Parents and nurseries want a building toy that a child of three can use without help, and that an older child still finds worth using. We want a magnetic tile tower: a set of flat tiles that cling edge to edge and build into a tower with a pointed roof. The child must be able to join any edge to any other, with either side up, fold the joint, and pull it apart again. Light should shine through in glassy colours, and a tile turned over should show a different, clean colour.

The tiles will be chewed, wiped, dropped, trodden on and left in hot cars. Loose magnets are dangerous if swallowed, so none may ever come out.

We are a toy maker with our own toolroom, injection and blow moulding, printing, several kinds of plastic welding, and hand and automatic assembly. Regular suppliers provide metal parts, magnets, springs, textiles and packaging.

| Need | Target or limit |
|---|---|
| Volume | 100,000 sets a year |
| Fit with tiles that families own | Edge 65 mm between sharp corners; pull at the middle of each edge, within 1 mm |
| Tower | Stands alone, at least 250 mm high |
| Room inside | Takes a toy figure on a 65 mm round base |
| Mass of set | At most 450 g |
| Tile thickness | At most 7 mm |
| Straight pull to part two edges | 2 to 5 N |
| Fold of a joint | At least 150° from flat |
| Colours | At least six |
| Tread on one tile lying on the floor | 250 N, no magnet freed |
| Safety | EN 71 and ASTM F963, age 3 and up, including drop, torque and a 90 N pull |
| Heat | 60 °C |
| Factory cost | About €12 a set |

---

**What the brief comes down to**

Two needs pull against each other. The magnets must sit close to the edge to pull well, yet stay shut in for the life of the toy. The load cases are a 250 N tread, which is 62 N on each bar of a square frame and 83 N on each bar of a triangular one, and a 90 N pull on a seam.

**A tower from few tiles**

1. *Plan: an equilateral triangle, each wall two squares wide and three high.* The roof is a three-sided pyramid with four triangles to a face. That makes 18 squares and 12 triangles. The walls leave a 72 mm circle inside.
   - A square plan one tile wide leaves only 61 mm, so the figure does not fit.
   - A square plan two tiles wide needs 24 squares and 16 triangles. At 15.5 g and 10.0 g a tile that is 532 g, and it needs 144 magnets instead of 108. It fails on mass and works against the cost.
   - Two rows instead of three would give 230 mm, which is too low.

2. *Open frames, with a bar 11 mm wide.* A 1.5 mm pane in both shells of every tile would add about 115 g and take the set past 450 g. The square's window is 43 mm wide.

**Any edge to any edge**

3. *One magnet per edge, free to turn.* It is a rod magnetised across its diameter. As two edges approach, both rods roll until unlike poles face each other. Fixed magnets in north-south pairs would attract one way up and repel when a tile is turned over, and would double the count.

4. *Rod 4 mm across, 10 mm long, N38 neodymium, nickel plated.* In a joint the axes lie 6.4 mm apart: 4 mm of magnet and two 1.2 mm skins. Treated as long cylinders, pull per length = μ0m²/(πr³). With m = 12.2 A·m and r = 6.4 mm that is 227 N/m, or 2.3 N over 10 mm.
   - A 3 mm rod gives about 1.2 N, which is too weak.
   - A 5 mm rod makes the tile 7.7 mm thick.

5. *Skin of 1.2 mm at the magnet, with a general wall of 1.7 mm.* A 1 mm skin would pull with 2.8 N, but I expect a hard point load to dent it before 110 N, and chewing could work the dent through. With 1.7 mm at the magnet too, the pull falls to 2.3 × (6.4/7.4)³ = 1.5 N. The pocket is a round-ended cradle, so the wall thins without a step. Its bore is 4.3 mm, which leaves 0.3 mm of play for turning.

6. *Rims fully rounded about the magnet's axis, radius 3.35 mm.* The tile is 6.7 mm thick. The magnets stay the same distance apart at every angle, so the pull holds through the fold. A joined pair can fold 180°, face to face.

**Two clean colours and a shut pocket**

7. *Two transparent ABS shells with an opaque white ABS core between them.* Without the core, the two tints would mix over the whole bar; with it, they meet only at the rims and the magnet notches. Opaque shells would also keep them apart, but lose the glassy look. Eight tints are paired as red/orange, navy/blue, magenta/yellow and purple/green.

8. *The core also ends and backs the pockets.* It is 7.2 mm wide and 2.7 mm thick, with 0.2 mm of play to each rim and 0.3 mm to each floor, so the rims alone set the closed height. Its notches are 10.6 mm long and reach 5.7 mm in from the edge.

9. *Ultrasonic welding round both rims.* Rivets at the corners would add 108 parts a set and leave the seam open to saliva. Snap fits can be prised open.
   - The base has a 0.6 mm land and an unbroken lip 0.5 mm high. The lip locates the cap and dams the melt off the magnets.
   - The cap has a 0.35 mm ridge with a 60° tip. Its section is 0.35 × 0.202 = 0.071 mm². A 0.05 mm film on the land takes 0.030 mm² and the gap beside the lip 0.032 mm². The rest goes into a 0.15 mm trap over the lip.

10. *A second tie at each magnet.* A U-shaped ridge on both faces of the core, 0.6 mm high, runs round each notch. Half its height spans the floor gap and half melts. The weld is about 22 × 0.35 = 7.7 mm², or some 150 N at 20 MPa, to each shell. With the widest gap only 0.1 mm melts and the hold drops to about 50 N. It is therefore a reserve, and the rim welds retain the magnets.

**Keeping knit lines away from the magnets**

Six moulds make all the plastic pieces. Masterbatch gives the tints, so one mould serves all four tints of its shell.

- *Square shells:* two-plate moulds, edge-gated at a corner. The flow meets in the opposite corner, away from the pockets.
- *Triangle shells:* a corner gate would put the knit line over the opposite magnet. A pin gate in the middle of one bar puts it in a corner. A three-plate mould does this. The gate sits in a dimple 2.4 mm across and 0.5 mm deep, which is there to keep the nib from standing proud; first shots must confirm it. The dimple is centred 8 mm from the edge and leaves 1.2 mm of wall.
- *Cores:* two-plate moulds, gated on a flat cut 0.8 mm off one corner. A gate stub of up to 0.5 mm would not fit in the 0.2 mm side play without it. The corners are hollowed to a 1.7 mm web, which saves plastic.
- *Face marks:* shells have 0.4 mm recesses in the corners. No mark lies over a magnet, where even 0.1 mm of depth would thin the skin to 1.1 mm.
- *Bought:* 108 magnets a set, 10.8 million a year.

**Closing a tile**

1. Lay the base, open side up, in a non-magnetic nest. Set the core in it, either way up.
2. Weld the core down to a set height. The horn bears either side of the core's upper ridges.
3. Drop a magnet into each pocket, at any angle, with no glue or grease.
4. Put on the cap and weld until the rims close. Hold while the melt freezes.
5. Offer both poles of a test magnet to every edge, to prove that each rod turns.

The child stands the first row in a triangle, adds two more rows, then builds the roof.

**Check against the brief**

- Volume: not shown. The six moulds must give 9 million pieces a year and the welders 6 million strokes; cavities and stations are to be worked out.
- Edge: met, 65 mm on both shapes. Magnet position: met. Notch play and core play together can put a magnet about 0.5 mm off the middle, of 1 mm allowed.
- Tower height: met, 295 mm against at least 250 mm. Standing alone: to be tested; the closed walls and roof give the stiffness, as one joint resists almost no bending.
- Room inside: met, 72 mm for a 65 mm base.
- Mass: met, 398 g of 450 g allowed.
- Thickness: met, 6.7 mm against at most 7 mm.
- Pull: to be tested. I expect 2.3 to 2.4 N, and 2.1 N at worst, less a loss at the rods' ends that the formula leaves out. That is too close to the 2 N limit to rest on a formula, so measure the pull on welded tiles; below 2 N, the magnets need a stronger grade.
- Fold: met, 180° for a free pair, against 150°.
- Colours: met, eight against six. Turned over, a tile shows its other tint, mixed only at the rims and notches.
- Light: missed over most of the bar, as the core blocks 7.2 of its 11 mm. Question to the buyer: is colour at the rims enough, or may a translucent core let the tints mix against the light? The model keeps the opaque core.
- Tread: to be tested. For a square I estimate 12 MPa on the seam and 26 MPa in the shell. Scaled by load alone, a triangle's shell sees about 35 MPa, so the triangle is the piece to test first. With a 1.5 mm wall it would see 35 × (1.7/1.5)² = 45 MPa, close to yield. A heel on one bar puts all 250 N there: 4 × 26 = 104 MPa by the same scaling, past yield. Before release, work out how much the core carries, and thicken the wall as needed.
- Safety standards: to be tested, drop, torque and the 90 N pull included. The weakest place is the skin over a magnet, 1.2 mm. The base's lip is only 0.55 mm wide where it passes a pocket. In bending the skin bears 1.2² = 1.44 times what a 1 mm skin would, but a hard point may still dent it before 110 N, and chewing could work a dent through. Before release, a hard point pressed on the skin at 110 N must not open a pocket; if it does, the skin must thicken.
- Heat: to be tested on welded tiles. The magnets are good to 80 °C.
- Wiping: to be tested with nursery cleaners, which can craze stressed ABS.
- Use at three without help: to be tested with children, who must steady the first row until it closes.
- Cost: not costed. The 30-tile plan, single magnets, shared moulds and welding without fasteners serve it.

One more open point: the triangle core's knit line falls behind a notch. The U-shaped welds bridge it, and first shots must show that the ridges fill there.

design.py (build123d, millimetres) builds the pieces and their assembly, and ends with product, the parts list, where each made piece names the folder of its shop programs. Its other words: bodies: what moves as one, the first standing still; joins: how the copies of a body hold; joints: a tree, each at 0 in the pose drawn; order: each copy with the way it comes from, and how far; show: about six seconds of the product at work; yearly: how many are made in a year; spec: the ratings, loads, sizes and flows of such a product.

FILE: design.py
"""Magnetic tile tower: 18 squares and 12 triangles, each two shells welded round a core, with a turning magnet in every edge."""

from collections import defaultdict, namedtuple
from math import acos, asin, cos, degrees, radians, sqrt, tan

from build123d import *


# Magnet and pocket
MAGNET_D, MAGNET_L, MAGNET_CHAMFER = 4, 10, 0.2  # poles on opposite sides; a pair pulls with about 2.3 N through both rims
POCKET_D, POCKET_L = MAGNET_D + 0.3, MAGNET_L + 0.6  # play to turn
SKIN = 1.2  # the wall round a pocket: more would resist a hard point better, less would pull better; both are still to be tested

# Tile
EDGE = 65  # to the sharp corners, the same for both shapes
THICK = POCKET_D + 2 * SKIN
RIM = THICK / 2  # the rim is round about the magnet's axis, so a joint pulls the same at any fold
BAR = 11
WINDOW_CORNER = 2.5
WALL = 1.7
DRAFT = 2
Form = namedtuple("Form", "name sides corner recess_corner turn")  # turn brings a corner onto +y
SQUARE = Form("square", sides=4, corner=6, recess_corner=1.2, turn=45)
TRIANGLE = Form("triangle", sides=3, corner=6.5, recess_corner=1.8, turn=0)

# Face relief
RECESS_INSET, RECESS_GAP, RECESS_DEPTH, RECESS_DRAFT, RECESS_BLEND = 3.5, 21, 0.4, 30, 0.5  # the gap keeps the skin over a pocket whole
GATE_INSET = 8  # a triangle shell's pin gate, behind one pocket and beyond the core's weld
DIMPLE_D, DIMPLE_DEPTH = 2.4, 0.5  # the gate tears off in a dimple, so that its nib stays under the face

# Core: it stands clear of the floors of both shells, so the rims alone set the closed height; it is notched for the magnets
FLOOR = RIM - WALL
CORE_GAP = 0.3  # to each floor: height clearance, and room for the melt of its ridges
CORE_HALF = FLOOR - CORE_GAP
CORE_PLAY = 0.2  # to each rim
NOTCH_DEPTH, NOTCH_CORNER = SKIN + POCKET_D + CORE_PLAY, 0.3  # from the tile's edge
HOLLOW_INSET, HOLLOW_DRAFT = 3.7, 10  # its corners are hollowed to a web of one wall
GATE_FLAT = 0.8  # off one corner: the gate is cut there, and a vestige of 0.5 stays clear of both shells

# Step joint on both rims: the cap's ridge melts wholly, covers the land and fills the gap beside the base's lip
LAND, STEP_PLAY = 0.6, 0.05
LIP_H, LIP_LEAD = 0.5, 5  # the lip locates the cap and dams the melt off the magnets
FLASH_TRAP, TRAP_CORNER = 0.15, 0.2  # over the lip, for the melt that is left
RIDGE_H, RIDGE_TIP = 0.35, 60  # energy director

# The core ties the shells together round each pocket: it is welded to the base in a stroke of its own, and to the cap with the rims
SEAL_L, SEAL_FROM, SEAL_TO, SEAL_CORNER = 17, 3.5, 6.6, 1  # a U along the edge, from and to so far inside it
SEAL_MELT = 0.3  # one ridge melts in each stroke, by less than the rim's; its foot stays and spans the gap
SEAL_H = CORE_GAP + SEAL_MELT

# Tower: neighbouring rims touch, so their axes lie one thickness apart
SIDES, ROWS = ("front", "right", "left"), 3
ROOF_SLOPE = degrees(acos(1 / 3))  # a regular tetrahedron
WALL_Y = (EDGE + RIM) * tan(radians(30))
EAVES_Y = EDGE * tan(radians(30)) + RIM * (1 / cos(radians(30)) - 1)
EAVES_Z = ROWS * EDGE - RIM + sqrt(THICK**2 - (WALL_Y - EAVES_Y) ** 2)

# Outward folds about a tile's own magnet, until its face meets the neighbour's rim.
FOLD = 90  # from flat
CORNER_FOLD = FOLD + 60
EAVES_FOLD = FOLD + 90 - ROOF_SLOPE - degrees(asin((WALL_Y - EAVES_Y) / THICK))
PULL_OFF = 40

TINTS = {"red": "#a81016", "orange": "#d0320a", "navy": "#0a2aa0", "blue": "#0868c0",
         "magenta": "#a40e30", "yellow": "#d09c0e", "purple": "#4c1a78", "green": "#48d858"}
PAIRS = [("red", "orange"), ("navy", "blue"), ("magenta", "yellow"), ("purple", "green")]  # base, cap

# The tint that faces outward
# Walls: left and right tile of each row, from the floor up. Roof: left, right, inverted, peak.
WALL_TINTS = [("yellow", "yellow", "blue", "blue", "orange", "orange"),
              ("yellow", "yellow", "yellow", "yellow", "orange", "orange"),
              ("green", "green", "green", "navy", "orange", "red")]
ROOF_TINTS = [("navy", "navy", "orange", "navy"),
              ("magenta", "orange", "magenta", "green"),
              ("green", "orange", "green", "orange")]


def inradius(form):
    return EDGE / 2 / tan(radians(180 / form.sides))


def edges_at(form, inset):
    """The middle of each edge, so far inside it: x along the edge, y inward."""
    return [Rot(Z=form.turn + k * 360 / form.sides) * Pos(Y=inset - inradius(form)) for k in range(form.sides)]


GATE = edges_at(TRIANGLE, GATE_INSET)[0] * Pos(Z=RIM - DIMPLE_DEPTH)  # on the dimple's floor


def frame(form, inset=0):
    """The tile's outline and window, both moved so far into the bar."""
    with BuildSketch() as ring:
        for depth, corner, mode in ((inset, form.corner - inset, Mode.ADD), (BAR - inset, WINDOW_CORNER + inset, Mode.SUBTRACT)):
            RegularPolygon(inradius(form) - depth, form.sides, major_radius=False, rotation=90, mode=mode)
            fillet(ring.vertices(Select.LAST), corner)
    return ring.sketch


def rounded_frame(form, inset, high):
    """Half a solid ring above the seam, with both rims fully rounded."""
    with BuildPart() as half:
        extrude(frame(form, inset), high, both=True)
        fillet(half.edges().group_by(Axis.Z)[-1], high)
        split(bisect_by=Plane.XY)
    return half.part


def corner_fields(form, inset):
    """An L in each corner of a square, an arrowhead in each of a triangle."""
    with BuildSketch() as fields:
        add(frame(form, inset))
        with Locations(*edges_at(form, BAR / 2)):
            Rectangle(RECESS_GAP, BAR, mode=Mode.SUBTRACT)
        fillet(fields.vertices(Select.LAST), form.recess_corner)
    return fields.sketch


def ridge(path, high, tip):
    """An energy director along the path, drawn as moulded: in the weld it melts down."""
    foot = abs(high) * tan(radians(tip / 2))
    with BuildPart() as director:
        with BuildSketch(Plane(path @ 0, x_dir=(0, 0, 1), z_dir=path % 0)):
            Polygon((0, -foot), (high, 0), (0, foot), align=None)
        sweep(path=path)
    return director.part


def tray(form):
    """What base and cap share: the seam lies on z = 0, the face on z = RIM."""
    with BuildPart() as cradle:  # round-ended, so that the wall thins to the skin without a step
        with BuildSketch():
            SlotOverall(POCKET_L + POCKET_D, POCKET_D)
            split(bisect_by=Plane.XZ)
        revolve(axis=Axis.X)

    with BuildPart() as shell:
        add(rounded_frame(form, 0, RIM))
        add(rounded_frame(form, WALL, FLOOR), mode=Mode.SUBTRACT)
        with Locations(*edges_at(form, RIM)):
            add(cradle.part, mode=Mode.SUBTRACT)
        with BuildSketch(Plane.XY.offset(RIM)):
            add(corner_fields(form, RECESS_INSET))
        extrude(amount=-RECESS_DEPTH, taper=RECESS_DRAFT, mode=Mode.SUBTRACT)
        fillet(shell.edges(Select.LAST).group_by(Axis.Z)[0], RECESS_BLEND)
    return shell.part


def base(form):
    with BuildPart() as lips:  # one on each rim, unbroken past the pockets
        extrude(frame(form, LAND + STEP_PLAY), LIP_H, dir=(0, 0, -1), taper=LIP_LEAD)
        with BuildSketch():
            add(frame(form, WALL))
            with Locations(*edges_at(form, RIM)):
                SlotOverall(POCKET_L + POCKET_D, POCKET_D)
        extrude(amount=-LIP_H, mode=Mode.SUBTRACT)

    with BuildPart() as shell:
        add(tray(form))
        add(lips.part)
    return shell.part


def cap(form):
    with BuildPart() as rebates:  # room for the lips
        extrude(frame(form, LAND), LIP_H + FLASH_TRAP, dir=(0, 0, 1), taper=DRAFT)
        fillet(rebates.edges().group_by(Axis.Z)[-1], TRAP_CORNER)

    with BuildPart() as shell:
        add(tray(form))
        add(rebates.part, mode=Mode.SUBTRACT)
        for seam in frame(form, LAND - RIDGE_H * tan(radians(RIDGE_TIP / 2))).wires():  # its flank leads the lip in
            add(ridge(seam, -RIDGE_H, RIDGE_TIP))
    return shell.part


def core(form):
    """The opaque frame between the shells, the same on both sides."""
    with BuildLine() as seal:
        FilletPolyline((-SEAL_L / 2, SEAL_FROM), (-SEAL_L / 2, SEAL_TO), (SEAL_L / 2, SEAL_TO), (SEAL_L / 2, SEAL_FROM), radius=SEAL_CORNER)
    seal_ridge = Pos(Z=CORE_HALF) * ridge(seal.wire(), SEAL_H, RIDGE_TIP)

    with BuildPart() as ring:
        add(rounded_frame(form, WALL + CORE_PLAY, CORE_HALF))
        tip = ring.part.bounding_box().max.Y
        with BuildSketch():  # the notches end and back the pockets
            with Locations(*edges_at(form, 0)):
                RectangleRounded(POCKET_L, 2 * NOTCH_DEPTH, NOTCH_CORNER)
            with Locations((0, tip)):  # the gate's flat
                Rectangle(BAR, 2 * GATE_FLAT)
        extrude(amount=CORE_HALF, taper=-DRAFT, mode=Mode.SUBTRACT)
        with BuildSketch(Plane.XY.offset(CORE_HALF)):
            add(corner_fields(form, HOLLOW_INSET))
        extrude(amount=WALL / 2 - CORE_HALF, taper=HOLLOW_DRAFT, mode=Mode.SUBTRACT)
        with Locations(*edges_at(form, 0)):
            add(seal_ridge)
        mirror(about=Plane.XY)
    return ring.part


def gate_dimple():
    with BuildPart() as dimple:
        with BuildSketch(Plane(GATE).offset(DIMPLE_DEPTH)):
            Circle(DIMPLE_D / 2)
        extrude(amount=-DIMPLE_DEPTH, taper=RECESS_DRAFT)
    return dimple.part


def make_square_base():
    return base(SQUARE)


def make_square_cap():
    return cap(SQUARE)


def make_square_core():
    return core(SQUARE)


def make_triangle_base():
    with BuildPart() as shell:
        add(base(TRIANGLE))
        add(gate_dimple(), mode=Mode.SUBTRACT)
    return shell.part


def make_triangle_cap():
    with BuildPart() as shell:
        add(cap(TRIANGLE))
        add(gate_dimple(), mode=Mode.SUBTRACT)
    return shell.part


def make_triangle_core():
    return core(TRIANGLE)


def make_magnet():
    with BuildPart() as magnet:
        Cylinder(MAGNET_D / 2, MAGNET_L, align=(Align.CENTER, Align.CENTER, Align.MIN))
        chamfer(magnet.edges().filter_by(GeomType.CIRCLE), MAGNET_CHAMFER)
    return magnet.part


Tile = namedtuple("Tile", "name on out up base core cap magnets pivot catch fold")
places = defaultdict(list)  # piece: the place of each copy
axes = {}  # magnet: its middle, with x along the edge
FIRST = "front wall 1"  # taken as standing still, though it comes off like any other tile


def copy_of(piece, place):
    places[piece].append(place)
    return f"{piece}-{len(places[piece])}"


def tile(name, form, place, tint, on, fold_edge, catch_edge, fold):
    """Lays out the two shells, the core and the magnets of one tile, with that tint facing outward."""
    base_tint, cap_tint = next(pair for pair in PAIRS if tint in pair)
    cap_place = place if tint == cap_tint else place * Rot(Y=180)
    lower = copy_of(f"{base_tint.title()} {form.name} base", cap_place * Rot(Y=180))
    middle = copy_of(f"{form.name.title()} core", cap_place)
    upper = copy_of(f"{cap_tint.title()} {form.name} cap", cap_place)
    # Magnets are drawn centred; at a joint each is pulled 0.15 outward against its pocket's wall
    magnets = {copy_of("Magnet", place * edge * Rot(Y=90) * Pos(Z=-MAGNET_L / 2)): Plane(place * edge) for edge in edges_at(form, RIM)}
    axes.update(magnets)
    names = list(magnets)
    return Tile(name, on, Plane(place).z_dir, Plane(cap_place).z_dir, lower, middle, upper, names, names[fold_edge], names[catch_edge], fold)


def wall_tile(side, k):
    """A square swings on its left edge and is caught at its top; the right one of a row goes with the left one."""
    row, column = divmod(k, 2)
    place = Rot(Z=side * 120) * Pos((column - 0.5) * EDGE, -WALL_Y, (row + 0.5) * EDGE) * Rot(X=90) * Rot(Z=-SQUARE.turn)
    wall = f"{SIDES[side]} wall"
    on, fold = (f"{wall} {k}", FOLD) if column else (FIRST, CORNER_FOLD)
    return tile(f"{wall} {k + 1}", SQUARE, place, WALL_TINTS[side][k], on, fold_edge=3, catch_edge=2, fold=fold)


def roof_tile(side, k):
    """The left triangle folds on the eaves, and the other three of its face go with it."""
    r, face = inradius(TRIANGLE), f"{SIDES[side]} roof"
    spot, on, fold_edge, catch_edge = [(Pos(-EDGE / 2, r), FIRST, 0, 2),
                                       (Pos(EDGE / 2, r), f"{face} 3", 2, 1),
                                       (Pos(0, 2 * r) * Rot(Z=180), f"{face} 1", 1, 1),
                                       (Pos(0, 4 * r), f"{face} 3", 0, 2)][k]
    place = Rot(Z=side * 120) * Pos(0, -EAVES_Y, EAVES_Z) * Rot(X=ROOF_SLOPE) * Pos(Y=-RIM) * spot
    return tile(f"{face} {k + 1}", TRIANGLE, place, ROOF_TINTS[side][k], on, fold_edge, catch_edge, FOLD if k else EAVES_FOLD)


def magnetic_joint(t):
    """A tile sticks to its neighbours only by the magnets behind its rims: it folds about a joined edge, and pulls off."""
    axis = axes[t.pivot]
    catch = t.catch if t.catch != t.pivot else next(c.catch for c in tiles if c.on == t.name)  # an inverted tile is caught through one that it carries
    mate = min((m for m in axes if m != catch), key=lambda m: (axes[m].origin - axes[catch].origin).length)
    return {"name": t.name, "type": "turn-slide", "on": t.on, "moves": t.name, "at": axis.origin, "axis": t.out, "about": axis.x_dir,
            "range": {"slide": [0, PULL_OFF], "turn": [0, t.fold]}, "loose": True, "holds_by": [catch, mate]}


def build(t):
    """The factory welds core to base, fills the tile and welds it shut; the child sets it on the tower, steadying the first row until it closes."""
    # First stroke: the horn bears on the core, either side of its upper ridges, and stops at a set height. Second stroke: on the cap, until the rims close
    cored_base = f"{t.name} cored base"
    return [{"group": cored_base, "steps": [{"put": [t.base]},
                                            {"put": [t.core], "from": t.up, "travel": THICK}]},
            {"group": t.name, "steps": [{"put": [f"@{cored_base}"]},
                                        {"put": t.magnets, "from": t.up, "travel": THICK},
                                        {"put": [t.cap], "from": t.up, "travel": THICK}]},
            {"put": [f"@{t.name}"], "from": t.out, "travel": PULL_OFF}]


tiles = [*(wall_tile(side, 2 * row + column) for row in range(ROWS) for side in range(len(SIDES)) for column in range(2)),
         *(roof_tile(side, k) for k in range(4) for side in range(len(SIDES)))]

if __name__ == "__main__":
    square_base, square_core, square_cap = make_square_base(), make_square_core(), make_square_cap()
    triangle_base, triangle_core, triangle_cap = make_triangle_base(), make_triangle_core(), make_triangle_cap()
    magnet = make_magnet()
    assembly = Compound(children=[
        *[place * square_base for place in places["Red square base"]],  # Red square base
        *[place * square_base for place in places["Navy square base"]],  # Navy square base
        *[place * square_base for place in places["Magenta square base"]],  # Magenta square base
        *[place * square_base for place in places["Purple square base"]],  # Purple square base
        *[place * square_cap for place in places["Orange square cap"]],  # Orange square cap
        *[place * square_cap for place in places["Blue square cap"]],  # Blue square cap
        *[place * square_cap for place in places["Yellow square cap"]],  # Yellow square cap
        *[place * square_cap for place in places["Green square cap"]],  # Green square cap
        *[place * triangle_base for place in places["Red triangle base"]],  # Red triangle base
        *[place * triangle_base for place in places["Navy triangle base"]],  # Navy triangle base
        *[place * triangle_base for place in places["Magenta triangle base"]],  # Magenta triangle base
        *[place * triangle_base for place in places["Purple triangle base"]],  # Purple triangle base
        *[place * triangle_cap for place in places["Orange triangle cap"]],  # Orange triangle cap
        *[place * triangle_cap for place in places["Blue triangle cap"]],  # Blue triangle cap
        *[place * triangle_cap for place in places["Yellow triangle cap"]],  # Yellow triangle cap
        *[place * triangle_cap for place in places["Green triangle cap"]],  # Green triangle cap
        *[place * square_core for place in places["Square core"]],  # Square core
        *[place * triangle_core for place in places["Triangle core"]],  # Triangle core
        *[place * magnet for place in places["Magnet"]],  # Magnet
    ])

product = {
    "name": "Magnetic tile tower",
    "yearly": 100000,
    "pieces": {  # the shells are transparent ABS (MABS) of toy grade
        **{f"{tint.title()} {form.name} {half}": {"folder": f"{form.name}_{half}", "material": "ABS", "finish": f"{TINTS[tint]} translucent plastic"}
           for form in (SQUARE, TRIANGLE) for pair in PAIRS for half, tint in zip(("base", "cap"), pair)},
        **{f"{form.name.title()} core": {"folder": f"{form.name}_core", "material": "ABS", "finish": "white plastic"} for form in (SQUARE, TRIANGLE)},
        "Magnet": {"bought": f"neodymium rod magnet {MAGNET_D} x {MAGNET_L}, N38, magnetised across its diameter", "finish": "nickel", "grams": 0.94}},
    "bodies": {t.name: [t.base, t.core, t.cap, *t.magnets] for t in tiles},  # each magnet also turns all round in its pocket
    "joins": [[*pair, "weld"] for t in tiles for pair in ((t.base, t.cap), (t.base, t.core), (t.core, t.cap))],  # ultrasonic
    "joints": [magnetic_joint(t) for t in tiles if t.name != FIRST],
    "order": [step for t in tiles for step in build(t)],
    "show": [{"move": {f"{side} roof 4.slide": PULL_OFF for side in SIDES}, "seconds": 0.9},
             {"move": {f"{side} roof 4.slide": 0 for side in SIDES}, "seconds": 0.5},
             {"move": {"front wall 4.turn": FOLD}, "seconds": 1},
             {"move": {f"{side} roof 1.turn": 70 for side in SIDES}, "seconds": 1.6},
             {"move": {f"{side} roof 1.turn": 0 for side in SIDES}, "seconds": 1.4},
             {"move": {"front wall 4.turn": 0}, "seconds": 0.7}],
    "spec": {"size": [137, 119, 295], "grams": 398},
}
